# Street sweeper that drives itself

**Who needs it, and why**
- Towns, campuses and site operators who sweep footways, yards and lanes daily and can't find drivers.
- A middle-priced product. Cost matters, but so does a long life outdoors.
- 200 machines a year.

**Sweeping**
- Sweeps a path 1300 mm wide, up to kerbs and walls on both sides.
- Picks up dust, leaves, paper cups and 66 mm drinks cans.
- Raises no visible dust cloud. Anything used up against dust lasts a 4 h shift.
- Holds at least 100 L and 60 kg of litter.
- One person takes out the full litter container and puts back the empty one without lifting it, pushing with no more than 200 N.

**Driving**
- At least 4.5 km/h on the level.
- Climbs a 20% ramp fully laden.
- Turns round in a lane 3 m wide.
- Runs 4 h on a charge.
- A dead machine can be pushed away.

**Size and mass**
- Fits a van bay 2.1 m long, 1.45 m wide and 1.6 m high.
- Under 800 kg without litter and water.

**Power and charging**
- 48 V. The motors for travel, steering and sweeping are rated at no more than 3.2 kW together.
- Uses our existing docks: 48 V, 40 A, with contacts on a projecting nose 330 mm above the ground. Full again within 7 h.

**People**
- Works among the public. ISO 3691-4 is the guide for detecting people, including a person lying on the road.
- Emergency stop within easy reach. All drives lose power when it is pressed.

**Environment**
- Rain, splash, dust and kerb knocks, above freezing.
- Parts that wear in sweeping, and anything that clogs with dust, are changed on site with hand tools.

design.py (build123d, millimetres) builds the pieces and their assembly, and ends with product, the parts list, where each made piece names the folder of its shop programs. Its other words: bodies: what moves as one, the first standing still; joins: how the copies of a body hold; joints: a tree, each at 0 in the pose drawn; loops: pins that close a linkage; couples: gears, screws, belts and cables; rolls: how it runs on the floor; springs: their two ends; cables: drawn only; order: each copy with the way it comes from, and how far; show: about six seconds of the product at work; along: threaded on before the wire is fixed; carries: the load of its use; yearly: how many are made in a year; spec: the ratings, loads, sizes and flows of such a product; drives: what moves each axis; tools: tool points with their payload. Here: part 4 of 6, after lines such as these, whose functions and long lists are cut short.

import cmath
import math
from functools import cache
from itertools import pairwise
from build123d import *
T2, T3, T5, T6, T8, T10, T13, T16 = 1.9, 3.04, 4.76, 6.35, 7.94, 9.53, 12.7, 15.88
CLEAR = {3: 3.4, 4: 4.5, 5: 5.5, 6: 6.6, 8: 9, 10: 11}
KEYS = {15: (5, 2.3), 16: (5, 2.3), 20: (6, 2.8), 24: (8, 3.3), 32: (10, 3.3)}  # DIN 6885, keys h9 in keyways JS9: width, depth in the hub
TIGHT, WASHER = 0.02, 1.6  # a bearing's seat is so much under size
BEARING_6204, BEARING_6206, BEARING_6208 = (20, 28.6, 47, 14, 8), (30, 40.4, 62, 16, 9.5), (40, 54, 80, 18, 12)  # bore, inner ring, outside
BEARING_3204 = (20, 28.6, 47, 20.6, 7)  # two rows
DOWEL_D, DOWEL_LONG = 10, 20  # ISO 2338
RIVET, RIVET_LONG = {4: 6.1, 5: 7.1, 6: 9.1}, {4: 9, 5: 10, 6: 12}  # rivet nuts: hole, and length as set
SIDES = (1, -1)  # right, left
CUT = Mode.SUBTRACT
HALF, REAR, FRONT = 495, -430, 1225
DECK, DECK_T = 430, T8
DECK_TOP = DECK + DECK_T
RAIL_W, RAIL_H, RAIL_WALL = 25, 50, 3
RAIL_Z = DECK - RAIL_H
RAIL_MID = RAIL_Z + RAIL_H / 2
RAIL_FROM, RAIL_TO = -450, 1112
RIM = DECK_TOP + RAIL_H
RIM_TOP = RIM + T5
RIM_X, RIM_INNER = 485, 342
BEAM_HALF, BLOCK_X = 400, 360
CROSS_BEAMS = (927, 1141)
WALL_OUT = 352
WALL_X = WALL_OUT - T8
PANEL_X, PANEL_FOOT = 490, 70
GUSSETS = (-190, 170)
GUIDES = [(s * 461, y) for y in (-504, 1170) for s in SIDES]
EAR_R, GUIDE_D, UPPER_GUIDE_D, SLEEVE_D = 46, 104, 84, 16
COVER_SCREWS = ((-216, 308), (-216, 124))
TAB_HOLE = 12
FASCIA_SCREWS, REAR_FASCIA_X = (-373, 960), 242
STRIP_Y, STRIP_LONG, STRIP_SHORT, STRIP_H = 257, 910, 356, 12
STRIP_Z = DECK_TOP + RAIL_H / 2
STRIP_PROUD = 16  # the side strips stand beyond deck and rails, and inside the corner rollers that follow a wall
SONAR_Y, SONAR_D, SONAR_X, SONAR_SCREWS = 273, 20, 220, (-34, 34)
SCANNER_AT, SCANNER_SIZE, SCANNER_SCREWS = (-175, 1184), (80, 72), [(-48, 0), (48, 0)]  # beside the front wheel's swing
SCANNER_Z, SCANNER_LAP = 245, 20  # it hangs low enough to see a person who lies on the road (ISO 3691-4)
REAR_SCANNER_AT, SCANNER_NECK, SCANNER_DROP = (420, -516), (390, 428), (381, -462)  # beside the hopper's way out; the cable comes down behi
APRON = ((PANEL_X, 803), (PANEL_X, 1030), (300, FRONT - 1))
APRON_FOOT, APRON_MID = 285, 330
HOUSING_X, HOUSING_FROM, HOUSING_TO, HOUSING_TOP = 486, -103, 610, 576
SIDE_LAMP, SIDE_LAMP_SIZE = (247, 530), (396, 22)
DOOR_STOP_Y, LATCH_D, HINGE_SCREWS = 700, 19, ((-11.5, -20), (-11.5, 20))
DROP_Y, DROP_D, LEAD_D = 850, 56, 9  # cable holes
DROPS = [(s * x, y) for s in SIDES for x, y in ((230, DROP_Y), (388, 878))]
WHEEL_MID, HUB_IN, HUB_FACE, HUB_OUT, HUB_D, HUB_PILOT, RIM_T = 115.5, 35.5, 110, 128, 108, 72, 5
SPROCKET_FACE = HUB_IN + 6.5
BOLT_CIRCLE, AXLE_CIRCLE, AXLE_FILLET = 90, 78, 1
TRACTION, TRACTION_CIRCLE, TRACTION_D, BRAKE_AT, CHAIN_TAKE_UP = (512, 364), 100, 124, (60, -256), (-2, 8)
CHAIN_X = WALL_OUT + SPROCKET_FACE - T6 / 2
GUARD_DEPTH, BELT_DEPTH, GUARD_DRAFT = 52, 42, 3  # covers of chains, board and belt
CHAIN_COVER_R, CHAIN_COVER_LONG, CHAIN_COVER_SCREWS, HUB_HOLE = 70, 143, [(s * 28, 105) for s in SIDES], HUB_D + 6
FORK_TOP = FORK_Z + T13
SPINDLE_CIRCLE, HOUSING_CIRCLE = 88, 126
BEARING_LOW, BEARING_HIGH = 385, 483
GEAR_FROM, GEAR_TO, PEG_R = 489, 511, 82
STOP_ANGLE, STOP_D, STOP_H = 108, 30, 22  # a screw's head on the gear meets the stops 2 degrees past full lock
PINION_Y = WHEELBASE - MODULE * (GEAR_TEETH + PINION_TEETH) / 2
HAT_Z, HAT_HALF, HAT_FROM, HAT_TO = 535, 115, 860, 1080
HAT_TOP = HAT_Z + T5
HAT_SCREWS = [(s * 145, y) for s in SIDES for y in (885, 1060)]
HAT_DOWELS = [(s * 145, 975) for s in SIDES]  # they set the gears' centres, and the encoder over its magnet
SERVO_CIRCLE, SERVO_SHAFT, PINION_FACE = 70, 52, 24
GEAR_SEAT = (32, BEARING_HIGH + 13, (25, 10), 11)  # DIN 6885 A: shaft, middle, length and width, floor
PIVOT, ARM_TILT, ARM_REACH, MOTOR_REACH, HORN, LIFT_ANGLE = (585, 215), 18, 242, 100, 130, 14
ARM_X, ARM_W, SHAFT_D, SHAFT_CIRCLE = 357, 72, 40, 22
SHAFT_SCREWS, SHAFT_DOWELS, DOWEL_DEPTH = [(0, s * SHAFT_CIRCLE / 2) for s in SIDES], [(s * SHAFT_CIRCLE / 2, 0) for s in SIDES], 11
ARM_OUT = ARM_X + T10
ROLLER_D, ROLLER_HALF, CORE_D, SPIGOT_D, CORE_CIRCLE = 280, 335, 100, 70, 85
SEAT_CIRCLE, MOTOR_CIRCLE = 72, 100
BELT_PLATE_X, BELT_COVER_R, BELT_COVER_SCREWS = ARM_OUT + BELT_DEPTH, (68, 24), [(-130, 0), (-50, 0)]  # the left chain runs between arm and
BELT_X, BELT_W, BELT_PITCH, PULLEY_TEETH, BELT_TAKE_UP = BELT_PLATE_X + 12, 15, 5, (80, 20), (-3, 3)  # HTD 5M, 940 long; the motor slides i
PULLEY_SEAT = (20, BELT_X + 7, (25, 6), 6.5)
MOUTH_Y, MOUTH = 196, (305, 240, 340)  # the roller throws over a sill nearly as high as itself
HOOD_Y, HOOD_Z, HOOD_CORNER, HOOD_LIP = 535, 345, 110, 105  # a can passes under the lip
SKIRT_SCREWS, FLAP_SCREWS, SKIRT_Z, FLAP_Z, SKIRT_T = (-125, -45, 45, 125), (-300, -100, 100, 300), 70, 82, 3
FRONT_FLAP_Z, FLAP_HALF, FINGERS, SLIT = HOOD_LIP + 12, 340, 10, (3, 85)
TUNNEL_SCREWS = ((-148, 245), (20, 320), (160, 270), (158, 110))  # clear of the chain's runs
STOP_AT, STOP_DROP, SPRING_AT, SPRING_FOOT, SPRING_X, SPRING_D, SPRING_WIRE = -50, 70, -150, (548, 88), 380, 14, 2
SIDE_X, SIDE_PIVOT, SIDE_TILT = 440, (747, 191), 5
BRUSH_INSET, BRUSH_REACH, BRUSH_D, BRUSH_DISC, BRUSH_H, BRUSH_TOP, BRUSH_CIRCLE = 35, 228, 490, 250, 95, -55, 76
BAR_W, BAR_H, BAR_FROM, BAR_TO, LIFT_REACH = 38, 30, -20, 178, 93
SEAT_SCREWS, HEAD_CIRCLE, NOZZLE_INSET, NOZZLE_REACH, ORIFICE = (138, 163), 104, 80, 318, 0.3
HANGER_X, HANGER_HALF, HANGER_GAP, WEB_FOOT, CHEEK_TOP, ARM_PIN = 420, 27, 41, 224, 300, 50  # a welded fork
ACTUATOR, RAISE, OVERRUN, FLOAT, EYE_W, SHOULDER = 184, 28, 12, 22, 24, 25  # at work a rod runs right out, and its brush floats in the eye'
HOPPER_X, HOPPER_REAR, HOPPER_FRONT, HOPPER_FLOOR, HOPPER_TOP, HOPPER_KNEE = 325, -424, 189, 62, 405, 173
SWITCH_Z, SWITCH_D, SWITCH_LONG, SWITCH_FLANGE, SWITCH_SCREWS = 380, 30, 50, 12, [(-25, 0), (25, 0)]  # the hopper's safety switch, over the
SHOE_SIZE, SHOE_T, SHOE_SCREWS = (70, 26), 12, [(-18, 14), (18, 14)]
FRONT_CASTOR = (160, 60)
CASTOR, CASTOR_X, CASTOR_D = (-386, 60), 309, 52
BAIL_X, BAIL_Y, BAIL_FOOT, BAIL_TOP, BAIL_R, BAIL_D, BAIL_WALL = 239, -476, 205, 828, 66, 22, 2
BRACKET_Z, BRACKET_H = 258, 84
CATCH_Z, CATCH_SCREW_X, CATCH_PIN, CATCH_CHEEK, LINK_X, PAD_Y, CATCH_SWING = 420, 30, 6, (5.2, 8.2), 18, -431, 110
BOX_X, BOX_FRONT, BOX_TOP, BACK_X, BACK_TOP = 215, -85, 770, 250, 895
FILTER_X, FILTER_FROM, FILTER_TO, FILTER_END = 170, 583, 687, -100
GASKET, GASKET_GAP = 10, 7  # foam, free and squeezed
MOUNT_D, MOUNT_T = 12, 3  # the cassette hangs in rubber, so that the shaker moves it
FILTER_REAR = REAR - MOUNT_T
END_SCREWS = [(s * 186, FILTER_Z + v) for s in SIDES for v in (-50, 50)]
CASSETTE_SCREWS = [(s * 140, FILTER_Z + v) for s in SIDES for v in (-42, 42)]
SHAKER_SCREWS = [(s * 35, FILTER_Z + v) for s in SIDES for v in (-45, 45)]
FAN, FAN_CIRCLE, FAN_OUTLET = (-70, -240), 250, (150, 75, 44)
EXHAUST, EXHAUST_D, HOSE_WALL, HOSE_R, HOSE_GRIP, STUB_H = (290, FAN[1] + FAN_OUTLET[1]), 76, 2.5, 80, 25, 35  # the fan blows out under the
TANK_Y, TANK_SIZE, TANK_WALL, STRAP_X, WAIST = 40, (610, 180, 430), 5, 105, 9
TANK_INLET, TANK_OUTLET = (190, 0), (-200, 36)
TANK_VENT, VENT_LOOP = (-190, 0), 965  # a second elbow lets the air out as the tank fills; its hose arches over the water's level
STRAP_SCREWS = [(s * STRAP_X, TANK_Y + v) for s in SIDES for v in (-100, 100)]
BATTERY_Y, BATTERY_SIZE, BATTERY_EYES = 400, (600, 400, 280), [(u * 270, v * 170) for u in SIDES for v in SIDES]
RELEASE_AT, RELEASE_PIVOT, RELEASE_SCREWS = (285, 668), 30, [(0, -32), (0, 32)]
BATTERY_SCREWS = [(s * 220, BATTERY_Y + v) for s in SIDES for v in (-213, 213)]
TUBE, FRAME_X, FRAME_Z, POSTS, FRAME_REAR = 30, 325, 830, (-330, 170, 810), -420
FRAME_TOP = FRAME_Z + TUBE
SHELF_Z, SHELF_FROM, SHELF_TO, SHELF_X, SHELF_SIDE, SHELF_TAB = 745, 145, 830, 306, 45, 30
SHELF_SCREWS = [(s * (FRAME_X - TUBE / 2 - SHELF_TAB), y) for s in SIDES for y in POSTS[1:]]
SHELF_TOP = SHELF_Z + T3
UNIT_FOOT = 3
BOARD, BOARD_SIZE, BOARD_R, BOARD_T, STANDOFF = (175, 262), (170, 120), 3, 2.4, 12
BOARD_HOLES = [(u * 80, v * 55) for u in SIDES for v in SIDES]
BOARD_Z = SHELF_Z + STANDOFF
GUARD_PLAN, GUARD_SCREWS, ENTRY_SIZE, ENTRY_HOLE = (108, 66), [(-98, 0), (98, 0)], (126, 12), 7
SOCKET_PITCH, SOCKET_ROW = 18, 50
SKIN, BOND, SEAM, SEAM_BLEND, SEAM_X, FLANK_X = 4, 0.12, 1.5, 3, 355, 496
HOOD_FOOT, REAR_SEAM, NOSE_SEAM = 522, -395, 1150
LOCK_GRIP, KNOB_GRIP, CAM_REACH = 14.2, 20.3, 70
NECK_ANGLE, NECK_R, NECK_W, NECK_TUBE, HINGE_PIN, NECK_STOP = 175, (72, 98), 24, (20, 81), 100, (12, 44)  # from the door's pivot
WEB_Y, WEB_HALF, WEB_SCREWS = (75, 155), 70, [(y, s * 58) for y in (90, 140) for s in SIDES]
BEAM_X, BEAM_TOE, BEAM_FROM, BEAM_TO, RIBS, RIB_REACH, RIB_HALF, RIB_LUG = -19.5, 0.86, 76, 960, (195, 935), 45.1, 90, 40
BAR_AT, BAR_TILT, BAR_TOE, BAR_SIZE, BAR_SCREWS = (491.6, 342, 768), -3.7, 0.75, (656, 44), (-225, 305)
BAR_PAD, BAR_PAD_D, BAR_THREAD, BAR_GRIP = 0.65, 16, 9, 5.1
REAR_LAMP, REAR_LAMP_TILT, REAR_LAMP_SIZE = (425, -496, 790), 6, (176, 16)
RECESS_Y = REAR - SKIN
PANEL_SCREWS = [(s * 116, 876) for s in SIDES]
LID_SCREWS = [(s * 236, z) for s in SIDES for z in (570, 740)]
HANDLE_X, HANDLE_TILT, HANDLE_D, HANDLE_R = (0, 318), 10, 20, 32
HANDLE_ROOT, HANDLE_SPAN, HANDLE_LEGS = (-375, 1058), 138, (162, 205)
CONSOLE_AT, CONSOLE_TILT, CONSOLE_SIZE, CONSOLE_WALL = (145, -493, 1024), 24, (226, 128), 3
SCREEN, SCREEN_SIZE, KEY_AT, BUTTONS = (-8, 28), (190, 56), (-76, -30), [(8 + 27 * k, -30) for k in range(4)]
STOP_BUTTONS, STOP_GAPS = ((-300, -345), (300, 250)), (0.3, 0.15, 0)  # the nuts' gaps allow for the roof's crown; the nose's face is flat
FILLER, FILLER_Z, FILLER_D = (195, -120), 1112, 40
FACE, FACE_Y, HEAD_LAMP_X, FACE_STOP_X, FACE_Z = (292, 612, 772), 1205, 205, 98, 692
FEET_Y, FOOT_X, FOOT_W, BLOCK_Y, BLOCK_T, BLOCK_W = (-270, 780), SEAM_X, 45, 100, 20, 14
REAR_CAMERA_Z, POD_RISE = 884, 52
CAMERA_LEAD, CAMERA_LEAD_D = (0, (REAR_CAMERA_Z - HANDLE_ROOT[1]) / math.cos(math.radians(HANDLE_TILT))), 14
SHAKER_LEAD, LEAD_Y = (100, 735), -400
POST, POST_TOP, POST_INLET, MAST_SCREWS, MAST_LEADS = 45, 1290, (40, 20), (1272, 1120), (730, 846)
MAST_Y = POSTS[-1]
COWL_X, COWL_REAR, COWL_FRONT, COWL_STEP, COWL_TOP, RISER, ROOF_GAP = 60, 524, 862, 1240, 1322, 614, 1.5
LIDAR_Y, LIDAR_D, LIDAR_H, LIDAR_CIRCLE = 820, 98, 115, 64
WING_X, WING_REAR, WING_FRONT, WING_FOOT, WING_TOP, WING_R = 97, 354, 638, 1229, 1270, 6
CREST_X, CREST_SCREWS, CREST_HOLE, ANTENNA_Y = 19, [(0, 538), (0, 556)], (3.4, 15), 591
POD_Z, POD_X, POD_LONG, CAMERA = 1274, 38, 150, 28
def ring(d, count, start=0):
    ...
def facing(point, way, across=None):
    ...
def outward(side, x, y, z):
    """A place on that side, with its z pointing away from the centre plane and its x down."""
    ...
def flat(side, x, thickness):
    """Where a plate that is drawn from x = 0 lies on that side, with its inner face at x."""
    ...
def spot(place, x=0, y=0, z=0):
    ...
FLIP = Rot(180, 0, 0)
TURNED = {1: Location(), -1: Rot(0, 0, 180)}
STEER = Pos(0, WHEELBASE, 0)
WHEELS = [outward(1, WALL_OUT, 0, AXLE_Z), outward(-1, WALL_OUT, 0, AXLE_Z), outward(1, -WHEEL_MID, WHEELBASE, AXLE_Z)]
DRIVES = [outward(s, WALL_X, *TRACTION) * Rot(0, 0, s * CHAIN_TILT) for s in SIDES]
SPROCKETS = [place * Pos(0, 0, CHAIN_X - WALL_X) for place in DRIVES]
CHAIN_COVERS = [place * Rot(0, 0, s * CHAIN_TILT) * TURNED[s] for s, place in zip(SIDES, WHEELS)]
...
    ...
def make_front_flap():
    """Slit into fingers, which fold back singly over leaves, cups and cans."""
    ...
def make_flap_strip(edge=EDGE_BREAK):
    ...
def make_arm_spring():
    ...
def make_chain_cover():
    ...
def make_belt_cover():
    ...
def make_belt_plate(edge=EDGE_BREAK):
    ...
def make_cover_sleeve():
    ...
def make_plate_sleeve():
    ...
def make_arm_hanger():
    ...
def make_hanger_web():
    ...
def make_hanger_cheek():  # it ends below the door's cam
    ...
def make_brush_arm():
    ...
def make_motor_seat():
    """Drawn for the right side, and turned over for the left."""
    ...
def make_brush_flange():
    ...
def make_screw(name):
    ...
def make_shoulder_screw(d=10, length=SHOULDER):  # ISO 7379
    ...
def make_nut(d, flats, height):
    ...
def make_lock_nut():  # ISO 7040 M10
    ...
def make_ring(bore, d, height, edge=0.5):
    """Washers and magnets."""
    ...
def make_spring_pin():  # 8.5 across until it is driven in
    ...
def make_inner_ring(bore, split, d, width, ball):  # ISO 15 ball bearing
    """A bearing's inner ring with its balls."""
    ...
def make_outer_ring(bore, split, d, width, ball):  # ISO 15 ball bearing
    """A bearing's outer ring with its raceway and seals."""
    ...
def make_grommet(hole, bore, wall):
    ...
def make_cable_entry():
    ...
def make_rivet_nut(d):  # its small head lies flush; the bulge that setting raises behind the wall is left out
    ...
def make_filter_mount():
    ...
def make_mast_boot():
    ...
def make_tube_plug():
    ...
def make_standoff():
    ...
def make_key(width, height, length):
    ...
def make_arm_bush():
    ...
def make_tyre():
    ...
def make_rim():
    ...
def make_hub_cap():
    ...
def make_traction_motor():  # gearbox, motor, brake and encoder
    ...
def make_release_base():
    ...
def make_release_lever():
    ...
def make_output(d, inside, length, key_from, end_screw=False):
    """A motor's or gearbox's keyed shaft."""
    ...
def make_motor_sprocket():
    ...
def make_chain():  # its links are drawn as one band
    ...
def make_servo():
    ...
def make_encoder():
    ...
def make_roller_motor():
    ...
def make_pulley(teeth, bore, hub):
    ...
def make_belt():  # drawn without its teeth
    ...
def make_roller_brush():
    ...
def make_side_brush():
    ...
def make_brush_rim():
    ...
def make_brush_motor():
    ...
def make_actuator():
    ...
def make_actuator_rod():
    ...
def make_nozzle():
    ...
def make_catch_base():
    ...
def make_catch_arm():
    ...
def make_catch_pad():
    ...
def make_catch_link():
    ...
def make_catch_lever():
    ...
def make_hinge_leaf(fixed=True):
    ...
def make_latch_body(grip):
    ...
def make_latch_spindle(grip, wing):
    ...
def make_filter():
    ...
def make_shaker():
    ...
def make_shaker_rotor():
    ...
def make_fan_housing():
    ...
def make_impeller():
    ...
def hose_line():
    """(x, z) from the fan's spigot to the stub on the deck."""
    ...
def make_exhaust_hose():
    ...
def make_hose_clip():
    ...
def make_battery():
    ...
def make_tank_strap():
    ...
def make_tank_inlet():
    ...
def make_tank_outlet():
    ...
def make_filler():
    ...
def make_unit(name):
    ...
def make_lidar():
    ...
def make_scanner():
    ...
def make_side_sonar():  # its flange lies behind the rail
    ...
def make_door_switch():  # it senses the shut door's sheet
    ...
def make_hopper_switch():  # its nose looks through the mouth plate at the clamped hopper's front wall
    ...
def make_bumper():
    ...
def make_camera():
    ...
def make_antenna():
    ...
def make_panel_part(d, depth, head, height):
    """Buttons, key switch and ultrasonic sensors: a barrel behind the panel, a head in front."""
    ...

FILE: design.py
def make_stop_button():
    with BuildPart() as part:
        turned((0, -40), (22, -40, 1), (22, 0), (30, 0), (30, 6), (22, 6), (22, 16), (40, 18), (40, 30, 5), (0, 31))
    return part.part


def make_pane(width, height, thickness, r):
    """Screens and lamps with a flat back."""
    with BuildPart() as part:
        with BuildSketch():
            RectangleRounded(width, height, r)
        extrude(amount=thickness)
    return part.part


def make_strip(length, height, back, front):
    """Light strips and contact strips."""
    with BuildPart() as part:
        prism(slot((0, 0), (length, height)), Plane.XY, -back, front)
    return part.part


def make_rear_lamp():
    with BuildPart() as part:
        prism(slot((0, 0), [v - 0.3 for v in REAR_LAMP_SIZE], 90), Plane.YZ, -40, 30)
        prism(contour((-40, -10), (-9, -10), (21, 10), (-10, 10)), Plane.XY, -100, 100, Mode.INTERSECT)
    return part.part


def make_charging_block():
    with BuildPart() as part:
        prism(pane(-95, 95, -25, 25, 6), Plane.XY, 0, UNIT_FOOT)
        prism(pane(-75, 75, -25, 25, 6), Plane.XY, 0, 10)
        for s in SIDES:
            block(s * 16, s * 66, -16, 16, 10, 13)
        block(-7, 7, -10, 10, 10, 12)  # the pilot contact makes last and breaks first
        disc(CLEAR[5], 0, UNIT_FOOT, ring(170, 2), CUT)
    return part.part


# ======== Fastenings
def seats(places, points, z, flip=False):
    """Where screws stand: at these points of each place, heads toward +z, or toward -z if flipped."""
    return [place * Pos(x, y, z) * (FLIP if flip else Location()) for place in places for x, y in points]


def on_key(place, d, z):
    """Where a set screw, 8 long, stands when it bears on the key of a shaft."""
    return place * facing((d / 2 + KEYS[d][1] - 0.2 + 8, 0, z), (1, 0, 0))


def sideways(x, points, sides=SIDES):
    return [outward(s, x, y, z) for s in sides for y, z in points]


def rearward(y, points):
    return [facing((x, y, z), (0, -1, 0), (1, 0, 0)) for x, z in points]


def forward(y, points):
    return [facing((x, y, z), (0, 1, 0), (-1, 0, 0)) for x, z in points]


HERE, CENTRE = [Location()], [(0, 0)]
LOCKS = [lock_place(s) for s in SIDES]
LATCHES = [*((place, KNOB_GRIP) for place in KNOBS), *((place, LOCK_GRIP) for place in LOCKS)]
PULLEYS = [place * Pos(0, 0, BELT_X) for place in (ROLLER_ENDS[1], ROLLER_MOTOR)]
HANGER_AT = (SIDE_PIVOT[0], 0)
DOOR_BEAMS = [place * DOOR_BEAM for place in DOOR_PIVOTS]
DOOR_RIBS = [beam * Pos(0, y) for beam in DOOR_BEAMS for y in RIBS]
HINGE_PINS = [Pos(spot(place)) * Pos(0, 0, HINGE_PIN / 2) for place in DOOR_PIVOTS]
GUARD = Pos(*BOARD, SHELF_TOP)
COVER_GRIP = GUARD_DEPTH + SKIN + 0.1 + WASHER  # a formed floor runs 0.1 thick
SKIRTS = [facing((s * (WALL_OUT + T3), ROLLER[0], SKIRT_Z), (s, 0, 0), (0, s, 0)) for s in SIDES]
FLAPS = forward(MOUTH_Y + T3, [(0, FLAP_Z)]) + forward(HOOD_Y + T3, [(0, FRONT_FLAP_Z)])
FAN_PLACE = Pos(*FAN, BOX_TOP + T3)
CHARGER, = forward(APRON[-1][1], [(0, APRON_MID)])
CAMERAS = rearward(RECESS_Y - POD_RISE + 30, [(0, REAR_CAMERA_Z)]) + forward(COWL_FRONT + POD_LONG - 44, [(0, POD_Z)])
POSTS_X = SPRING_X + 8
SPRING_POST = tuple(SPRING_ENDS[1])[1:]
SCREW_KINDS = {"ISO4017": "Hexagon screw", "ISO4762": "Cap screw", "ISO7380": "Button screw", "ISO4026": "Set screw", "TAPPING": "Tapping screw"}
SCREWS = {  # what they hold: size, places; those in solid metal are set with medium thread locker, except those that a change of brushes undoes
    "axle": ("ISO4762 M8x16", seats(WHEELS, ring(AXLE_CIRCLE, 6), 8)),
    "sprocket": ("ISO4762 M8x16", seats(WHEELS[:2], ring(BOLT_CIRCLE, 5), SPROCKET_FACE - T6, True)),
    "hub": ("ISO4762 M10x20", seats(WHEELS, CENTRE, HUB_OUT + T5)),
    "wheel": ("ISO4762 M10x20", seats(WHEELS, ring(BOLT_CIRCLE, 5), HUB_FACE + RIM_T)),
    "traction": ("ISO7380 M8x20", seats(DRIVES, ring(TRACTION_CIRCLE, 4), T8)),
    "motor sprocket": ("ISO4026 M6x8", [on_key(place, 24, -16) for place in SPROCKETS]),
    "housing": ("ISO4762 M8x20", seats([STEER], ring(HOUSING_CIRCLE, 6), DECK_TOP)),
    "fork": ("ISO4762 M8x25", seats([STEER], ring(SPINDLE_CIRCLE, 6), FORK_TOP + 12)),
    "gear": ("ISO4762 M10x20", seats([STEER], CENTRE, GEAR_TO + T5)),
    "peg": ("ISO4762 M10x20", seats([STEER], [(0, PEG_R)], GEAR_TO)),
    "servo": ("ISO4762 M6x16", seats([SERVO], ring(SERVO_CIRCLE, 4, 45), T5)),
    "pinion": ("ISO4026 M6x8", [on_key(PINION, 16, 31)]),
    "pinion end": ("ISO4762 M6x16", seats([PINION], CENTRE, -T3, True)),
    "encoder": ("ISO7380 M5x8", seats([STEER], ring(56, 2), HAT_TOP + UNIT_FOOT)),
    "hat": ("ISO4762 M8x12", seats(HERE, HAT_SCREWS, DECK_TOP + T5)),
    "flap": ("ISO7380 M6x20", seats(FLAPS, [(u, 0) for u in FLAP_SCREWS], SKIRT_T + T3)),
    "skirt": ("ISO7380 M6x20", seats(SKIRTS, [(u, 0) for u in SKIRT_SCREWS], SKIRT_T + T3)),
    "tunnel door": ("ISO7380 M6x10", sideways(WALL_OUT + T3, [(ROLLER[0] + u, z) for u, z in TUNNEL_SCREWS])),
    "core": ("ISO4762 M6x20", seats(ROLLER_ENDS[:1], ring(CORE_CIRCLE, 4, 45), ROLLER_HALF + 8)),
    "seat": ("ISO4762 M6x16", seats(ROLLER_ENDS, ring(SEAT_CIRCLE, 4, 45), ARM_X + 17)),
    "cross shaft": ("ISO4762 M8x25", [SWING * place for place in sideways(ARM_OUT, SHAFT_SCREWS)]),
    "roller motor": ("ISO4762 M6x20", seats([ROLLER_MOTOR], ring(MOTOR_CIRCLE, 4, 45), ARM_OUT)),
    "pulley": ("ISO4026 M6x8", [on_key(PULLEYS[0] * Pos(-0.1, 0), 20, 15.5), on_key(PULLEYS[1], 16, 15.5)]),
    "belt cover": ("ISO4762 M6x100", seats([BELT_PLATE], BELT_COVER_SCREWS, T2 + BELT_DEPTH + SKIN + WASHER)),
    "chain cover": ("ISO4762 M6x65", seats(CHAIN_COVERS, CHAIN_COVER_SCREWS, COVER_GRIP)),
    "wear stop": ("ISO4017 M8x45", seats([STOP], CENTRE, STOP_DROP - ARM_W / 2 - 45, True)),
    "spring foot": ("ISO4762 M6x45", [outward(1, POSTS_X, *SPRING_FOOT)]),
    "spring post": ("ISO4762 M6x30", [outward(1, POSTS_X, *SPRING_POST)]),
    "motor seat": ("ISO4762 M8x20", seats(SIDE_ARMS, [(0, y) for y in SEAT_SCREWS], -BAR_H / 2 - T6, True)),
    "brush motor": ("ISO4762 M6x16", seats(SPINDLES, ring(HEAD_CIRCLE, 4, 45), -BAR_H / 2 - T6, True)),

    "flange": ("ISO4026 M6x8", [on_key(place, 15, BRUSH_TOP + 15) for place in SPINDLES]),
    "flange end": ("ISO4762 M6x16", seats(SPINDLES, CENTRE, BRUSH_TOP - T3, True)),
    "side brush": ("ISO4762 M8x25", seats(SPINDLES, ring(BRUSH_CIRCLE, 3, 60), BRUSH_TOP - 16, True)),
    "guide": ("ISO7380 M10x80", seats(HERE, GUIDES, RIM_TOP)),
    "guide foot": ("ISO7380 M8x16", seats(HERE, GUIDES, RAIL_Z - T6, True)),
    "catch": ("ISO7380 M6x12", rearward(REAR - 3, [(s * CATCH_SCREW_X, CATCH_Z) for s in SIDES])),
    "shoe": ("ISO7380 M6x25", seats(SHOES, SHOE_SCREWS, SHOE_T + WASHER)),
    "cassette": ("ISO7380 M6x16", rearward(FILTER_REAR - T8, CASSETTE_SCREWS)),
    "shaker": ("ISO7380 M6x12", rearward(FILTER_REAR - T8 - 5, SHAKER_SCREWS)),
    "filter": ("ISO4762 M6x30", rearward(FILTER_REAR - T8 - MOUNT_T - WASHER, END_SCREWS)),
    "fan": ("ISO7380 M6x16", seats([FAN_PLACE], ring(FAN_CIRCLE, 4), 4)),
    "battery": ("ISO4762 M8x16", seats(HERE, BATTERY_SCREWS, DECK_TOP + 8)),
    "strap": ("ISO7380 M6x10", seats(HERE, STRAP_SCREWS, DECK_TOP + 2)),
    "deck unit": ("ISO7380 M5x8", seats(HERE, unit_taps(DECK_TOP), DECK_TOP + UNIT_FOOT)),
    "shelf unit": ("ISO7380 M5x12", seats(HERE, unit_taps(SHELF_TOP), SHELF_TOP + UNIT_FOOT)),
    "board": ("ISO4762 M3x8", seats([Pos(*BOARD)], BOARD_HOLES, BOARD_Z + BOARD_T)),
    "guard": ("ISO4762 M6x70", seats([GUARD], GUARD_SCREWS, COVER_GRIP)),
    "shelf": ("ISO4762 M6x16", seats(HERE, SHELF_SCREWS, SHELF_TOP + WASHER)),
    "release": ("ISO7380 M6x10", seats([RELEASE], RELEASE_SCREWS, UNIT_FOOT)),
    "scanner": ("ISO7380 M5x8", seats(SCANNERS, SCANNER_SCREWS, UNIT_FOOT)),
    "door switch": ("ISO7380 M6x10", seats(DOOR_SWITCHES, CENTRE, 4)),
    "side sonar": ("ISO7380 M4x30", seats(SIDE_SONARS, [(0, y) for y in SONAR_SCREWS], 0)),
    "charger": ("ISO7380 M5x12", seats([CHARGER], ring(170, 2), UNIT_FOOT)),
    "side fascia": ("ISO7380 M6x16", sideways(RIM_X + T2, [(y, STRIP_Z) for y in FASCIA_SCREWS])),
    "rear fascia": ("ISO7380 M6x16", rearward(REAR - T2, [(s * REAR_FASCIA_X, STRIP_Z) for s in SIDES])),
    "corner cover": ("ISO7380 M6x16", sideways(PANEL_X + T2, COVER_SCREWS)),
    "cover tab": ("ISO7380 M6x8", seats(COVER_TABS, [(TAB_HOLE, 0)], -T2, True)),
    "hinge": ("ISO7380 M4x12", sideways(PANEL_X + 2.5, hinge_holes())),
    "cam": ("ISO7380 M5x6", [place * Pos(0, 0, -grip - T3) * FLIP for place, grip in LATCHES]),
    "bar": ("ISO7380 M6x12", seats(BARS, [(u, 0) for u in BAR_SCREWS], -BAR_GRIP - WASHER, True)),
    "web": ("ISO4762 M8x16", [pivot * place for pivot in DOOR_PIVOTS for place in sideways(WEB_X + T8, WEB_SCREWS, (1,))]),
    "rib": ("ISO4762 M6x30", [rib * end * Pos(0, 0, RIB_LUG + WASHER) for k in (0, 2) for end in (Location(), FLIP) for rib in DOOR_RIBS[k:k + 2]]),
    "hood foot": ("ISO4762 M6x55", seats(FOOT_TABS, [(TAB_HOLE, 0)], -FOOT_W - WASHER, True)),
    "hood block": ("ISO4762 M6x30", sideways(FRAME_X + TUBE / 2 + BLOCK_W + WASHER, [(BLOCK_Y, FRAME_Z + TUBE / 2)])),
    "rear panel": ("ISO7380 M6x20", rearward(RECESS_Y - WASHER, PANEL_SCREWS)),
    "box cover": ("ISO7380 M6x25", rearward(RECESS_Y - SKIN - WASHER, LID_SCREWS)),
    "handle": ("ISO4762 M8x20", [HANDLE_PLANE * place for place in forward(T6, [(x, z) for x in HANDLE_X for z in (0, -HANDLE_SPAN)])]),
    "cowl": ("ISO7380 M6x50", sideways(COWL_X, [(MAST_Y, z) for z in MAST_SCREWS])),
    "lidar": ("ISO7380 M5x10", seats([Pos(0, LIDAR_Y)], ring(LIDAR_CIRCLE, 3, 270), COWL_TOP - T2, True)),
    "hopper switch": ("ISO7380 M4x12", seats([HOPPER_SWITCH], SWITCH_SCREWS, T3)),
    "crest": ("TAPPING 4.2x16", seats(HERE, CREST_SCREWS, WING_TOP - T2, True)),
}
WASHERED = [(tag, place * Pos(0, 0, -WASHER)) for tag in ("bar", "hood foot", "hood block", "rear panel", "box cover", "filter", "belt cover", "chain cover", "guard", "shelf", "rib", "shoe")
            for place in SCREWS[tag][1]]  # where a head would bear on plastic or rubber, or over a wide hole
RIVETED = {  # screws into thin sheet or tube: their grip, and the pieces that hold equal sets of their rivet nuts
    "flap": (SKIRT_T + T3, "Mouth plate-1", "Tunnel hood-1"), "skirt": (SKIRT_T + T3, "Tunnel door-1", "Tunnel door-2"), "fan": (4, "Fan plate-1"),
    "filter": (T8 + 2 * MOUNT_T + WASHER, "Back plate-1"), "rear fascia": (T2, "Back plate-1"), "rear panel": (SKIN + WASHER, "Back plate-1"), "box cover": (2 * SKIN + WASHER, "Back plate-1"),
    "shoe": (SHOE_T + WASHER, "Hopper side-1", "Hopper side-2"), "side fascia": (T2, "Rim rail-1", "Rim rail-2"), "corner cover": (T2, "Arch panel-1", "Arch panel-2"),
    "hood block": (BLOCK_W + WASHER, "Frame rail-1", "Frame rail-2"), "cowl": (COWL_X - POST / 2, "Mast post-1", "Mast post-1"), "rib": (RIB_LUG + WASHER - RAIL_H / 2, "Door beam-1", "Door beam-2"),
    "shelf unit": (UNIT_FOOT, "Shelf-1"), "guard": (COVER_GRIP, "Shelf-1"), "charger": (UNIT_FOOT, "Apron-1"), "hinge": (2.5, "Arch panel-1", "Arch panel-2")}
RIVET_NUTS = {d: [(hosts[k * len(hosts) // len(SCREWS[tag][1])], place * Pos(0, 0, -grip)) for tag, (grip, *hosts) in RIVETED.items() if f"M{d}x" in SCREWS[tag][0]
                  for k, place in enumerate(SCREWS[tag][1])] for d in RIVET}
GROMMETS = [Pos(SHAKER_LEAD[0], LEAD_Y, BOX_TOP), outward(1, BOX_X - T3, LEAD_Y, STRIP_Z), *rearward(REAR + T3, [SHAKER_LEAD, (SCANNER_DROP[0], STRIP_Z)]), *rearward(FRONT - RAIL_W + T3, [(0, RAIL_MID)]),
            *(place * FLIP for place in sideways(RIM_X - RAIL_W + T3, [(STRIP_Y, STRIP_Z)])), *forward(REAR, [(0, REAR_CAMERA_Z)])]
CAMERA_GROMMET = HANDLE_PLANE * forward(0, [CAMERA_LEAD])[0]
CASTORS = sideways(CASTOR_X - SHOULDER, [CASTOR, FRONT_CASTOR])
PINS = [outward(1, ARM_OUT + SHOULDER, PIVOT[0], PIVOT[1] + HORN),  # the three rod ends, the three anchors, the hopper's rollers
        *(place * FLIP for place in [*sideways(SIDE_EYE_X - SHOULDER / 2, [SIDE_EYE]), outward(1, ARM_OUT, *ROLLER_ANCHOR), *sideways(SIDE_EYE_X - SHOULDER / 2, [SIDE_ANCHOR]), *CASTORS])]
WHEEL_BEARINGS = [place * Pos(0, 0, z) for place in WHEELS for z in (HUB_IN, HUB_OUT - BEARING_6206[3])]
STEERING_BEARINGS = [STEER * Pos(0, 0, z) for z in (BEARING_LOW, BEARING_HIGH - 18)]
ROLLER_BEARINGS = [place * Pos(0, 0, ARM_X) for place in ROLLER_ENDS]
FILTER_MOUNTS = forward(FILTER_REAR, END_SCREWS) + rearward(FILTER_REAR - T8, END_SCREWS)
GUIDE_PLACES = [Pos(x, y, z) for z in (RAIL_Z, DECK_TOP) for x, y in GUIDES]
DOWELS = seats(HERE, HAT_DOWELS, DECK) + [SWING * place for place in sideways(ARM_X - DOWEL_DEPTH, SHAFT_DOWELS)]
HOSE_CLIPS = [facing((hose_line()[0][0] + HOSE_GRIP / 2, EXHAUST[1], hose_line()[0][1]), (1, 0, 0), (0, 1, 0)), Pos(*EXHAUST, DECK_TOP + STUB_H - HOSE_GRIP / 2)]


def copies(part, places):
    return [place * part for place in places]


def screws(size):
    return copies(make_screw(size), [place for kind, places in SCREWS.values() if kind == size for place in places])


def rivet_nuts(d):
    return copies(make_rivet_nut(d), [place for _, place in RIVET_NUTS[d]])


def plates(part, x, thickness, *shifts):
    """A plate on the right and on the left, for each (y, z) shift."""
    return [Pos(0, *shift) * flat(s, x, thickness) * part for shift in shifts or CENTRE for s in SIDES]


def lengthwise(part, x, y, z):
    """A tube on each side that runs rearward from y."""
    return [facing((s * x, y, z), (0, -1, 0), (s, 0, 0)) * part for s in SIDES]


def crosswise(part, half, points):
    return [facing((-half, y, z), (1, 0, 0), (0, 1, 0)) * part for y, z in points]


if __name__ == "__main__":
    assembly = Compound(children=[
        Pos() * make_deck(),  # Deck-1
        *plates(make_side_plate(), WALL_X, T8),  # Side plate
        *lengthwise(make_side_rail(), HALF - RAIL_W / 2, RAIL_TO, RAIL_MID),  # Side rail
        *lengthwise(make_rim_rail(), RIM_X - RAIL_W / 2, RAIL_TO, STRIP_Z),  # Rim rail
        *crosswise(make_front_beam(), BEAM_HALF, [(FRONT - RAIL_W / 2, RAIL_MID)]),  # Front beam
        *crosswise(make_rim_beam(), BEAM_HALF, [(FRONT - 5 - RAIL_W / 2, STRIP_Z)]),  # Rim beam
        *crosswise(make_cross_beam(), WALL_X, [(y, RAIL_MID) for y in CROSS_BEAMS]),  # Cross beam
        *copies(make_corner_block(), [facing((s * BLOCK_X, RAIL_FROM + RAIL_W / 2, RAIL_MID), (s, 0, 0), (0, 1, 0)) for s in SIDES]),  # Corner block
        Pos() * make_rear_beam(),  # Rear beam-1
        *copies(make_rim_plate(), [Pos(0, 0, RIM), Pos(0, 0, RIM_TOP) * Rot(0, 180, 0)]),  # Rim plate
        *copies(make_guide_foot(), [Pos(x, y, RAIL_Z - T6) * TURNED[1 if y < 0 else -1] for x, y in GUIDES]),  # Guide foot
        *copies(make_gusset(), [Pos(0, y + T6 * (s < 0)) * TURNED[s] for y in GUSSETS for s in SIDES]),  # Gusset
        *plates(make_arch_panel(), PANEL_X - T3, T3),  # Arch panel
        *copies(make_tab(), COVER_TABS + FOOT_TABS + STOP_TABS),  # Tab
        Pos(ARM_OUT + SHOULDER, *ROLLER_ANCHOR) * make_lug(),  # Short lug-1
        *plates(make_long_lug(), SIDE_X - BAR_W / 2, T10, SIDE_ANCHOR),  # Long lug
        STOP * make_stop_block(),  # Stop block-1
        Pos() * make_apron(),  # Apron-1
        Pos(*SCANNER_AT, SCANNER_Z) * make_scanner_plate(),  # Scanner plate-1
        Pos() * make_rear_scanner_plate(),  # Rear scanner plate-1
        Pos() * make_mouth_plate(),  # Mouth plate-1
        Pos() * make_tunnel_hood(),  # Tunnel hood-1
        *copies(make_ramp(), [ramp * flat(s, WALL_X - T16, T16) for ramp in RAMPS for s in SIDES]),  # Ramp
        *plates(make_arm_hanger(), HANGER_X - T13, T13, HANGER_AT),  # Arm hanger
        *plates(make_hanger_web(), HANGER_X, HANGER_GAP, HANGER_AT),  # Hanger web
        *plates(make_hanger_cheek(), HANGER_X + HANGER_GAP, T8, HANGER_AT),  # Hanger cheek
        Pos() * make_lamp_housing(),  # Right lamp housing-1
        Pos() * make_lamp_housing(-1),  # Left lamp housing-1
        Pos() * make_back_plate(),  # Back plate-1
        Pos() * make_filter_box(),  # Filter box-1
        *copies(make_filter_ledge(), [Pos(0, 0, z) for z in (FILTER_FROM - GASKET_GAP - T3, FILTER_TO + GASKET_GAP)]),  # Filter ledge
        Pos() * make_fan_plate(),  # Fan plate-1
        Pos(*EXHAUST, DECK_TOP) * make_exhaust_stub(),  # Exhaust stub-1
        *copies(make_frame_post(), [Pos(s * FRAME_X, y, DECK_TOP) for s in SIDES for y in POSTS]),  # Frame post
        *lengthwise(make_frame_rail(), FRAME_X, POSTS[-1] + TUBE / 2, FRAME_Z + TUBE / 2),  # Frame rail
        *crosswise(make_frame_tie(), FRAME_X - TUBE / 2, [(y, FRAME_Z + TUBE / 2) for y in (FRAME_REAR + TUBE / 2, MAST_Y)]),  # Frame tie
        *copies(make_shelf_tab(), SHELF_TABS),  # Shelf tab
        *copies(make_hinge_plate(), [place * Pos(WEB_X - T8, 0) for place in DOOR_PIVOTS]),  # Hinge plate
        HANDLE_PLANE * make_handle_plate(),  # Handle plate-1
        Pos(0, MAST_Y, FRAME_TOP) * make_mast_post(),  # Mast post-1

        *copies(make_stub_axle(), WHEELS),  # Stub axle
        *copies(make_wheel_hub(), WHEELS),  # Wheel hub
        *copies(make_inner_ring(*BEARING_6206), WHEEL_BEARINGS),  # Wheel bearing inner
        *copies(make_outer_ring(*BEARING_6206), WHEEL_BEARINGS),  # Wheel bearing outer
        *copies(make_bearing_spacer(), WHEELS),  # Bearing spacer
        *copies(make_end_washer(), seats(WHEELS, CENTRE, HUB_OUT)),  # End washer
        *copies(make_hub_cap(), WHEELS),  # Hub cap
        *copies(make_rim(), WHEELS),  # Rim
        *copies(make_tyre(), WHEELS),  # Tyre
        *copies(make_wheel_sprocket(), WHEELS[:2]),  # Wheel sprocket
        *copies(make_traction_motor(), DRIVES),  # Traction motor
        *copies(make_output(24, 60, 52, 24), DRIVES),  # Traction output
        *copies(make_motor_sprocket(), SPROCKETS),  # Motor sprocket
        *copies(make_chain(), [Pos(s * CHAIN_X, 0) for s in SIDES]),  # Chain
        *copies(make_chain_cover(), CHAIN_COVERS),  # Chain cover
        *copies(make_cover_sleeve(), seats(CHAIN_COVERS, CHAIN_COVER_SCREWS, 0) + seats([GUARD], GUARD_SCREWS, 0)),  # Cover sleeve

        STEER * make_fork(),  # Fork-1
        STEER * make_spindle(),  # Spindle-1
        STEER * make_spindle_spacer(),  # Spindle spacer-1
        STEER * make_steering_housing(),  # Steering housing-1
        *copies(make_inner_ring(*BEARING_6208), STEERING_BEARINGS),  # Steering bearing inner
        *copies(make_outer_ring(*BEARING_6208), STEERING_BEARINGS),  # Steering bearing outer
        STEER * Pos(GEAR_SEAT[3], 0, GEAR_SEAT[1]) * make_key(10, 8, 25),  # Gear key-1
        STEER * make_steering_gear(),  # Steering gear-1
        STEER * Pos(0, 0, GEAR_TO) * make_gear_washer(),  # Gear washer-1
        STEER * Pos(0, 0, GEAR_TO + T5 + 10) * make_ring(0, 14, 4, 0.2),  # Encoder magnet-1
        Pos() * make_steering_hat(),  # Steering hat-1
        *copies(make_ring(0, DOWEL_D, DOWEL_LONG, 1), DOWELS),  # Dowel
        *copies(make_steering_stop(), seats(HERE, steering_stops(), HAT_Z - STOP_H)),  # Steering stop
        SERVO * make_servo(),  # Steering servo-1
        Pos(0, PINION_Y, HAT_TOP) * PINION_CLOCK * FLIP * make_output(16, 40, SERVO_SHAFT, 14, True),  # Steering output-1
        PINION * make_steering_pinion(),  # Steering pinion-1
        *copies(make_shaft_washer(), seats([PINION], CENTRE, -T3) + seats(SPINDLES, CENTRE, BRUSH_TOP - T3)),  # Shaft washer
        STEER * Pos(0, 0, HAT_TOP) * make_encoder(),  # Steering encoder-1

        ROLLER_ENDS[0] * make_roller_brush(),  # Roller brush-1
        ROLLER_ENDS[0] * make_roller_hub(),  # Idle hub-1
        ROLLER_ENDS[1] * make_drive_hub(),  # Drive hub-1
        *copies(make_spring_pin(), seats(ROLLER_ENDS[1:], ring(CORE_CIRCLE, 2, 90), ROLLER_HALF - 12)),  # Drive peg
        ROLLER_BEARINGS[0] * make_inner_ring(*BEARING_6204),  # Roller bearing inner-1
        ROLLER_BEARINGS[0] * make_outer_ring(*BEARING_6204),  # Roller bearing outer-1
        ROLLER_BEARINGS[1] * make_inner_ring(*BEARING_3204),  # Drive bearing inner-1
        ROLLER_BEARINGS[1] * make_outer_ring(*BEARING_3204),  # Drive bearing outer-1
        ROLLER_ENDS[0] * make_bearing_seat(),  # Bearing seat-1
        ROLLER_ENDS[1] * make_drive_seat(),  # Drive seat-1
        ROLLER_ENDS[1] * make_pulley_spacer(),  # Pulley spacer-1
        SWING * flat(1, ARM_X, T10) * make_roller_arm(),  # Lift arm-1
        SWING * flat(-1, ARM_X, T10) * make_roller_arm(-1),  # Motor arm-1
        SWING * make_cross_shaft(),  # Cross shaft-1
        *copies(make_shaft_bush(), sideways(0, [PIVOT])),  # Shaft bush
        ROLLER_MOTOR * make_roller_motor(),  # Roller motor-1
        ROLLER_MOTOR * Pos(0, 0, ARM_X) * make_output(16, 60, 86, 54),  # Roller motor shaft-1
        ROLLER_ENDS[1] * Pos(PULLEY_SEAT[3], 0, PULLEY_SEAT[1]) * make_key(6, 6, 25),  # Pulley key-1
        PULLEYS[0] * make_pulley(PULLEY_TEETH[0], 20, 44),  # Roller pulley-1
        PULLEYS[1] * make_pulley(PULLEY_TEETH[1], 16, 36),  # Motor pulley-1
        SWING * Pos(-BELT_X, 0) * make_belt(),  # Belt-1
        BELT_PLATE * make_belt_plate(),  # Belt plate-1
        *copies(make_plate_sleeve(), seats([BELT_PLATE], BELT_COVER_SCREWS, 0, True) + seats([BELT_PLATE], BELT_COVER_SCREWS, T2)),  # Plate sleeve
        BELT_PLATE * Pos(0, 0, T2) * make_belt_cover(),  # Belt cover-1
        facing(SPRING_TIPS[0], SPRING_WAY, Vector(1, 0, 0).cross(SPRING_WAY)) * make_arm_spring(),  # Arm spring-1
        STOP * Pos(0, 0, -6.8) * make_nut(8, 13, 6.8),  # Stop nut-1
        *copies(make_nut(6, 10, 5.2), [outward(1, WALL_OUT, *SPRING_FOOT), outward(1, ARM_OUT, *SPRING_POST)]),  # Post nut
        *plates(make_tunnel_door(), WALL_OUT, T3),  # Tunnel door
        *copies(make_skirt(), SKIRTS),  # Skirt
        *copies(make_clamp_strip(), seats(SKIRTS, CENTRE, SKIRT_T)),  # Skirt strip
        FLAPS[0] * make_flap(),  # Flap-1
        FLAPS[1] * make_front_flap(),  # Front flap-1
        *copies(make_flap_strip(), seats(FLAPS, CENTRE, SKIRT_T)),  # Flap strip

        *copies(make_brush_arm(), SIDE_ARMS),  # Brush arm
        *copies(make_arm_bush(), [arm * outward(s, BAR_W / 2, 0, 0) for arm in SIDE_ARMS for s in SIDES] + [neck * end * Pos(0, 0, NECK_TUBE[1] / 2) for neck in NECK_TUBES for end in (Location(), FLIP)]),  # Arm bush
        *copies(make_shoulder_screw(12, ARM_PIN), sideways(HANGER_X + ARM_PIN, [SIDE_PIVOT])),  # Arm pivot
        *copies(make_motor_seat(), [arm * Pos(0, 0, -(BAR_H + T6) / 2) * Rot(0, 90 - 90 * s, 0) for s, arm in zip(SIDES, SIDE_ARMS)]),  # Motor seat
        *copies(make_brush_motor(), SPINDLES),  # Brush motor
        *copies(make_output(15, 40, 40, 14, True), seats(SPINDLES, CENTRE, -BAR_H / 2, True)),  # Brush output
        *copies(make_brush_flange(), SPINDLES),  # Brush flange
        *copies(make_side_brush(), SPINDLES),  # Side brush
        *copies(make_brush_rim(), SPINDLES),  # Brush rim
        *copies(make_nozzle(), NOZZLES),  # Nozzle
        *copies(make_actuator(), LIFTS),  # Actuator
        *copies(make_actuator_rod(), LIFTS),  # Actuator rod
        *copies(make_shoulder_screw(), PINS),  # Shoulder screw

        Pos() * make_hopper_tray(),  # Hopper tray-1
        Pos() * make_hopper_top(),  # Hopper top-1
        *plates(make_hopper_side(), HOPPER_X - T3, T3),  # Hopper side
        *copies(make_hopper_shoe(), SHOES),  # Hopper shoe
        *plates(make_castor_ear(), CASTOR_X, T8),  # Castor ear
        *plates(make_front_ear(), CASTOR_X, T8),  # Front ear
        *copies(make_castor(), CASTORS),  # Castor
        *copies(make_handle_bracket(), [Pos(s * BAIL_X, BAIL_Y, BRACKET_Z) * Rot(0, 90 - 90 * s, 0) for s in SIDES]),  # Handle bracket
        Pos(0, BAIL_Y) * make_hopper_handle(),  # Hopper handle-1
        *copies(make_tube_plug(), [Pos(s * BAIL_X, BAIL_Y, BAIL_FOOT) for s in SIDES]),  # Tube plug
        Pos() * make_catch_base(),  # Catch base-1
        Pos() * make_catch_arm(),  # Catch arm-1
        Pos() * make_catch_pad(),  # Catch pad-1
        Pos() * make_catch_link(),  # Catch link-1
        Pos() * make_catch_lever(),  # Catch lever-1
        Pos(0, 0, DECK) * make_duct_collar(),  # Duct collar-1
        Pos(0, 0, DECK - T6) * make_duct_seal(),  # Duct seal-1
        Pos() * make_mouth_seal(),  # Mouth seal-1

        *copies(make_filter_gasket(), [Pos(0, 0, z) for z in (FILTER_FROM - GASKET_GAP, FILTER_TO + GASKET_GAP - GASKET)]),  # Filter gasket
        Pos() * make_filter(),  # Filter-1
        Pos() * make_filter_end(),  # Filter end-1
        *copies(make_filter_mount(), FILTER_MOUNTS),  # Filter mount
        SHAKER * make_shaker(),  # Shaker-1
        SHAKER * make_shaker_rotor(),  # Shaker rotor-1
        FAN_PLACE * make_fan_housing(),  # Fan housing-1
        FAN_PLACE * make_impeller(),  # Impeller-1
        Pos(0, EXHAUST[1]) * make_exhaust_hose(),  # Exhaust hose-1

        *copies(make_hose_clip(), HOSE_CLIPS),  # Hose clip
        TANK * make_water_tank(),  # Water tank-1
        *copies(make_tank_strap(), [TANK * Pos(s * STRAP_X, 0) for s in SIDES]),  # Tank strap
        TANK * Pos(*TANK_INLET, TANK_SIZE[2]) * make_tank_inlet(),  # Tank inlet-1
        TANK * facing((TANK_OUTLET[0], TANK_SIZE[1] / 2, TANK_OUTLET[1]), (0, 1, 0), (-1, 0, 0)) * make_tank_outlet(),  # Tank outlet-1
        TANK * facing((*TANK_VENT, TANK_SIZE[2]), (0, 0, 1), (-1, 0, 0)) * make_tank_outlet(),  # Tank outlet-2
        Pos(0, BATTERY_Y, DECK_TOP) * make_battery(),  # Battery-1
        RELEASE * make_release_base(),  # Release base-1
        RELEASE * make_release_lever(),  # Release lever-1

        Pos() * make_shelf(),  # Shelf-1
        *copies(make_unit("Motor driver"), unit_places("Motor driver")),  # Motor driver
        *copies(make_unit("Bus block"), unit_places("Bus block")),  # Bus block
        *copies(make_unit("Contactor"), unit_places("Contactor")),  # Contactor
        *copies(make_unit("Safety relay"), unit_places("Safety relay")),  # Safety relay
        *copies(make_unit("Converter 24 V"), unit_places("Converter 24 V")),  # Converter 24 V
        *copies(make_unit("Converter 12 V"), unit_places("Converter 12 V")),  # Converter 12 V
        *copies(make_unit("Main fuse"), unit_places("Main fuse")),  # Main fuse
        *copies(make_unit("Isolator"), unit_places("Isolator")),  # Isolator
        *copies(make_unit("Charge relay"), unit_places("Charge relay")),  # Charge relay
        *copies(make_unit("Charging socket"), unit_places("Charging socket")),  # Charging socket
        *copies(make_unit("Precharge relay"), unit_places("Precharge relay")),  # Precharge relay
        *copies(make_unit("Computer"), unit_places("Computer")),  # Computer
        *copies(make_unit("Router"), unit_places("Router")),  # Router
        *copies(make_unit("Inertial unit"), unit_places("Inertial unit")),  # Inertial unit
        *copies(make_unit("Water pump"), unit_places("Water pump")),  # Water pump
        *copies(make_unit("Water valve"), unit_places("Water valve")),  # Water valve
        *copies(make_standoff(), seats([Pos(*BOARD)], BOARD_HOLES, SHELF_Z)),  # Standoff
        Pos(*BOARD, BOARD_Z) * make_board(),  # Board-1
        GUARD * make_board_guard(),  # Board guard-1
        *copies(make_cable_entry(), seats([GUARD], [(0, s * SOCKET_ROW) for s in SIDES], GUARD_DEPTH)),  # Cable entry
        CHARGER * make_charging_block(),  # Charging block-1
        *copies(make_panel_part(SONAR_D - 0.1, 20, 24, 3), SONARS),  # Sonar
        *copies(make_side_sonar(), SIDE_SONARS),  # Side sonar
        *copies(make_scanner(), SCANNERS),  # Scanner
        *copies(make_door_switch(), DOOR_SWITCHES),  # Door switch
        HOPPER_SWITCH * make_hopper_switch(),  # Hopper switch-1

        *copies(make_guide_roller(), GUIDE_PLACES[:4]),  # Lower guide roller
        *copies(make_guide_roller(UPPER_GUIDE_D), GUIDE_PLACES[4:]),  # Upper guide roller
        *copies(make_guide_axle(), GUIDE_PLACES[:4]),  # Guide axle
        *copies(make_guide_sleeve(), GUIDE_PLACES[4:]),  # Guide sleeve
        *plates(make_side_fascia(), RIM_X, T2),  # Side fascia
        Pos() * make_rear_fascia(),  # Rear fascia-1
        *copies(make_strip(STRIP_LONG, STRIP_H, 0, STRIP_PROUD), [place * Rot(0, 0, 90) for place in sideways(RIM_X, [(STRIP_Y, STRIP_Z)])]),  # Side contact strip
        *copies(make_strip(STRIP_SHORT, STRIP_H, 0, 6), rearward(REAR, [(0, STRIP_Z)])),  # End contact strip
        Pos(0, FRONT, RAIL_MID) * make_bumper(),  # Bumper-1
        *copies(make_strip(*(v - 0.3 for v in SIDE_LAMP_SIZE), 8, 1.5), [place * Rot(0, 0, 90) for place in sideways(HOUSING_X, [SIDE_LAMP])]),  # Side lamp
        Pos() * make_corner_cover(),  # Right corner cover-1
        Pos() * make_corner_cover(-1),  # Left corner cover-1
        Pos() * make_brush_door(),  # Right brush door-1
        Pos() * make_brush_door(-1),  # Left brush door-1
        *copies(make_hinge_leaf(), HINGES),  # Fixed leaf
        *copies(make_hinge_leaf(False), HINGES),  # Door leaf
        *copies(make_latch_body(KNOB_GRIP), KNOBS),  # Latch body
        *copies(make_latch_spindle(KNOB_GRIP, True), KNOBS),  # Latch knob
        *copies(make_latch_body(LOCK_GRIP), LOCKS),  # Lock body
        *copies(make_latch_spindle(LOCK_GRIP, False), LOCKS),  # Lock barrel
        *copies(make_nut(LATCH_D, 22, 3), seats(KNOBS, CENTRE, -T2 - 3) + seats(LOCKS, CENTRE, -SKIN - 3.3)),  # Latch nut
        *copies(make_latch_cam(), [place * Pos(0, 0, -grip - T3) for place, grip in LATCHES]),  # Latch cam

        Pos() * make_roof(),  # Roof-1
        Pos() * make_hood_side(),  # Right hood side-1
        Pos() * make_hood_side(-1),  # Left hood side-1
        Pos() * make_rear_panel(),  # Rear panel-1
        Pos() * make_nose(),  # Nose-1
        Pos() * make_seam_strip(),  # Right seam strip-1
        Pos() * make_seam_strip(-1),  # Left seam strip-1
        Pos() * make_cross_strip(REAR_SEAM),  # Rear cross strip-1
        Pos() * make_cross_strip(NOSE_SEAM),  # Nose cross strip-1
        Pos() * make_door_jamb(),  # Right door jamb-1
        Pos() * make_door_jamb(-1),  # Left door jamb-1
        Pos() * make_door_seal(),  # Right door seal-1
        Pos() * make_door_seal(-1),  # Left door seal-1
        Pos() * make_hood_door(),  # Right hood door-1
        Pos() * make_hood_door(-1),  # Left hood door-1
        Pos() * make_box_cover(),  # Box cover-1
        *copies(make_hood_foot(), [Pos(0, y) * TURNED[s] for s in SIDES for y in FEET_Y]),  # Hood foot
        *copies(make_hood_block(), [Pos(0, BLOCK_Y) * TURNED[s] for s in SIDES]),  # Hood block
        *copies(make_hinge_web(), [place * Pos(WEB_X, 0) for place in DOOR_PIVOTS]),  # Hinge web
        *copies(make_hinge_ear(), [place * Pos(0, 0, z) for place in DOOR_PIVOTS for z in (EAR_Z, -EAR_Z - T8)]),  # Hinge ear
        *copies(make_hinge_stop(), seats(DOOR_PIVOTS, [STOP_PIN], 0)),  # Hinge stop
        *copies(make_shoulder_screw(12, HINGE_PIN), HINGE_PINS),  # Hinge pin
        *copies(make_lock_nut(), seats(HINGE_PINS, CENTRE, -HINGE_PIN, True)),  # Hinge nut
        *copies(make_neck_tube(), NECK_TUBES),  # Neck tube
        *copies(make_hinge_neck(), [place * Pos(0, 0, z) for place in DOOR_PIVOTS for z in (RAIL_H / 2, -RAIL_H / 2 - T10)]),  # Hinge neck
        *copies(make_door_beam(), [beam * facing((0, BEAM_FROM, 0), (0, 1, 0), (1, 0, 0)) for beam in DOOR_BEAMS]),  # Door beam
        *copies(make_door_rib(), DOOR_RIBS),  # Door rib
        *copies(make_door_bar(), BARS),  # Door bar
        *copies(make_rear_lamp(), REAR_LAMPS),  # Rear lamp
        *copies(make_push_handle(), [HANDLE_PLANE * Pos(x, 0) for x in HANDLE_X]),  # Push handle
        CONSOLE * make_console(),  # Console-1
        CONSOLE * Pos(*SCREEN, BOND) * make_pane(*SCREEN_SIZE, 3, 2),  # Screen-1
        CONSOLE * Pos(*KEY_AT) * make_panel_part(22, 40, 28, 5),  # Key switch-1
        *copies(make_panel_part(16, 35, 20, 3), seats([CONSOLE], BUTTONS, 0)),  # Button
        *copies(make_stop_button(), stop_button_places()),  # Stop button
        *copies(make_nut(22, 27, 5), [*(place * Pos(0, 0, -SKIN - 5 - gap) for place, gap in zip(stop_button_places(), STOP_GAPS)), CONSOLE * Pos(*KEY_AT, -CONSOLE_WALL - 5)]),  # Switch nut
        *copies(make_nut(16, 19, 3), seats([CONSOLE], BUTTONS, -CONSOLE_WALL - 3)),  # Button nut
        Pos(*FILLER, FILLER_Z) * make_filler(),  # Filler-1
        Pos(0, RECESS_Y, REAR_CAMERA_Z) * make_rear_pod(),  # Rear pod-1
        *copies(make_camera(), CAMERAS),  # Camera
        *copies(make_pane(140, 70, 12, 25), forward(FACE_Y + BOND, [(s * HEAD_LAMP_X, FACE_Z) for s in SIDES])),  # Head lamp
        *copies(make_pane(124, 30, 26, 12), forward(FACE_Y + BOND, [(0, FACE_Z)])),  # Depth camera
        Pos() * make_cowl_back(),  # Cowl back-1
        *plates(make_cowl_side(), COWL_X - T2, T2),  # Cowl side
        *copies(make_cowl_sleeve(), sideways(POST / 2, [(MAST_Y, z) for z in MAST_SCREWS])),  # Cowl sleeve
        *plates(make_wing_strut(), COWL_X, T5),  # Wing strut
        Pos() * make_mast_wing(),  # Mast wing-1
        Pos() * make_mast_crest(),  # Mast crest-1
        Pos(0, COWL_FRONT, POD_Z) * make_front_pod(),  # Front pod-1
        Pos(0, LIDAR_Y, COWL_TOP) * make_lidar(),  # Lidar-1
        Pos(0, ANTENNA_Y, WING_TOP) * make_antenna(),  # Antenna-1
        Pos() * make_mast_boot(),  # Mast boot-1

        *copies(make_grommet(LEAD_D, 5.4, T3), GROMMETS),  # Grommet
        CAMERA_GROMMET * make_grommet(CAMERA_LEAD_D, 9, T6),  # Camera grommet-1
        *copies(make_grommet(DROP_D, 51, DECK_T), seats(HERE, DROPS, DECK_TOP, True)),  # Deck grommet
        *copies(make_grommet(LEAD_D, 5.4, SKIN), seats(lead_places(), CENTRE, -SKIN)),  # Roof grommet
        *rivet_nuts(4),  # Rivet nut M4
        *rivet_nuts(5),  # Rivet nut M5
        *rivet_nuts(6),  # Rivet nut M6
        *copies(make_ring(6.4, 18, WASHER, 0.2), [place for _, place in WASHERED]),  # Large washer
        *screws("ISO4026 M6x8"),  # Set screw M6x8
        *screws("ISO4762 M3x8"),  # Cap screw M3x8
        *screws("ISO4762 M6x16"),  # Cap screw M6x16
        *screws("ISO4762 M6x20"),  # Cap screw M6x20
        *screws("ISO4762 M6x30"),  # Cap screw M6x30
        *screws("ISO4762 M6x45"),  # Cap screw M6x45
        *screws("ISO4762 M6x55"),  # Cap screw M6x55
        *screws("ISO4762 M6x65"),  # Cap screw M6x65
        *screws("ISO4762 M6x70"),  # Cap screw M6x70
        *screws("ISO4762 M6x100"),  # Cap screw M6x100
        *screws("ISO4762 M8x12"),  # Cap screw M8x12
        *screws("ISO4762 M8x16"),  # Cap screw M8x16
        *screws("ISO4762 M8x20"),  # Cap screw M8x20
        *screws("ISO4762 M8x25"),  # Cap screw M8x25
        *screws("ISO4017 M8x45"),  # Hexagon screw M8x45
        *screws("ISO4762 M10x20"),  # Cap screw M10x20
        *screws("ISO7380 M4x12"),  # Button screw M4x12
        *screws("ISO7380 M4x30"),  # Button screw M4x30
        *screws("ISO7380 M5x6"),  # Button screw M5x6
        *screws("ISO7380 M5x8"),  # Button screw M5x8
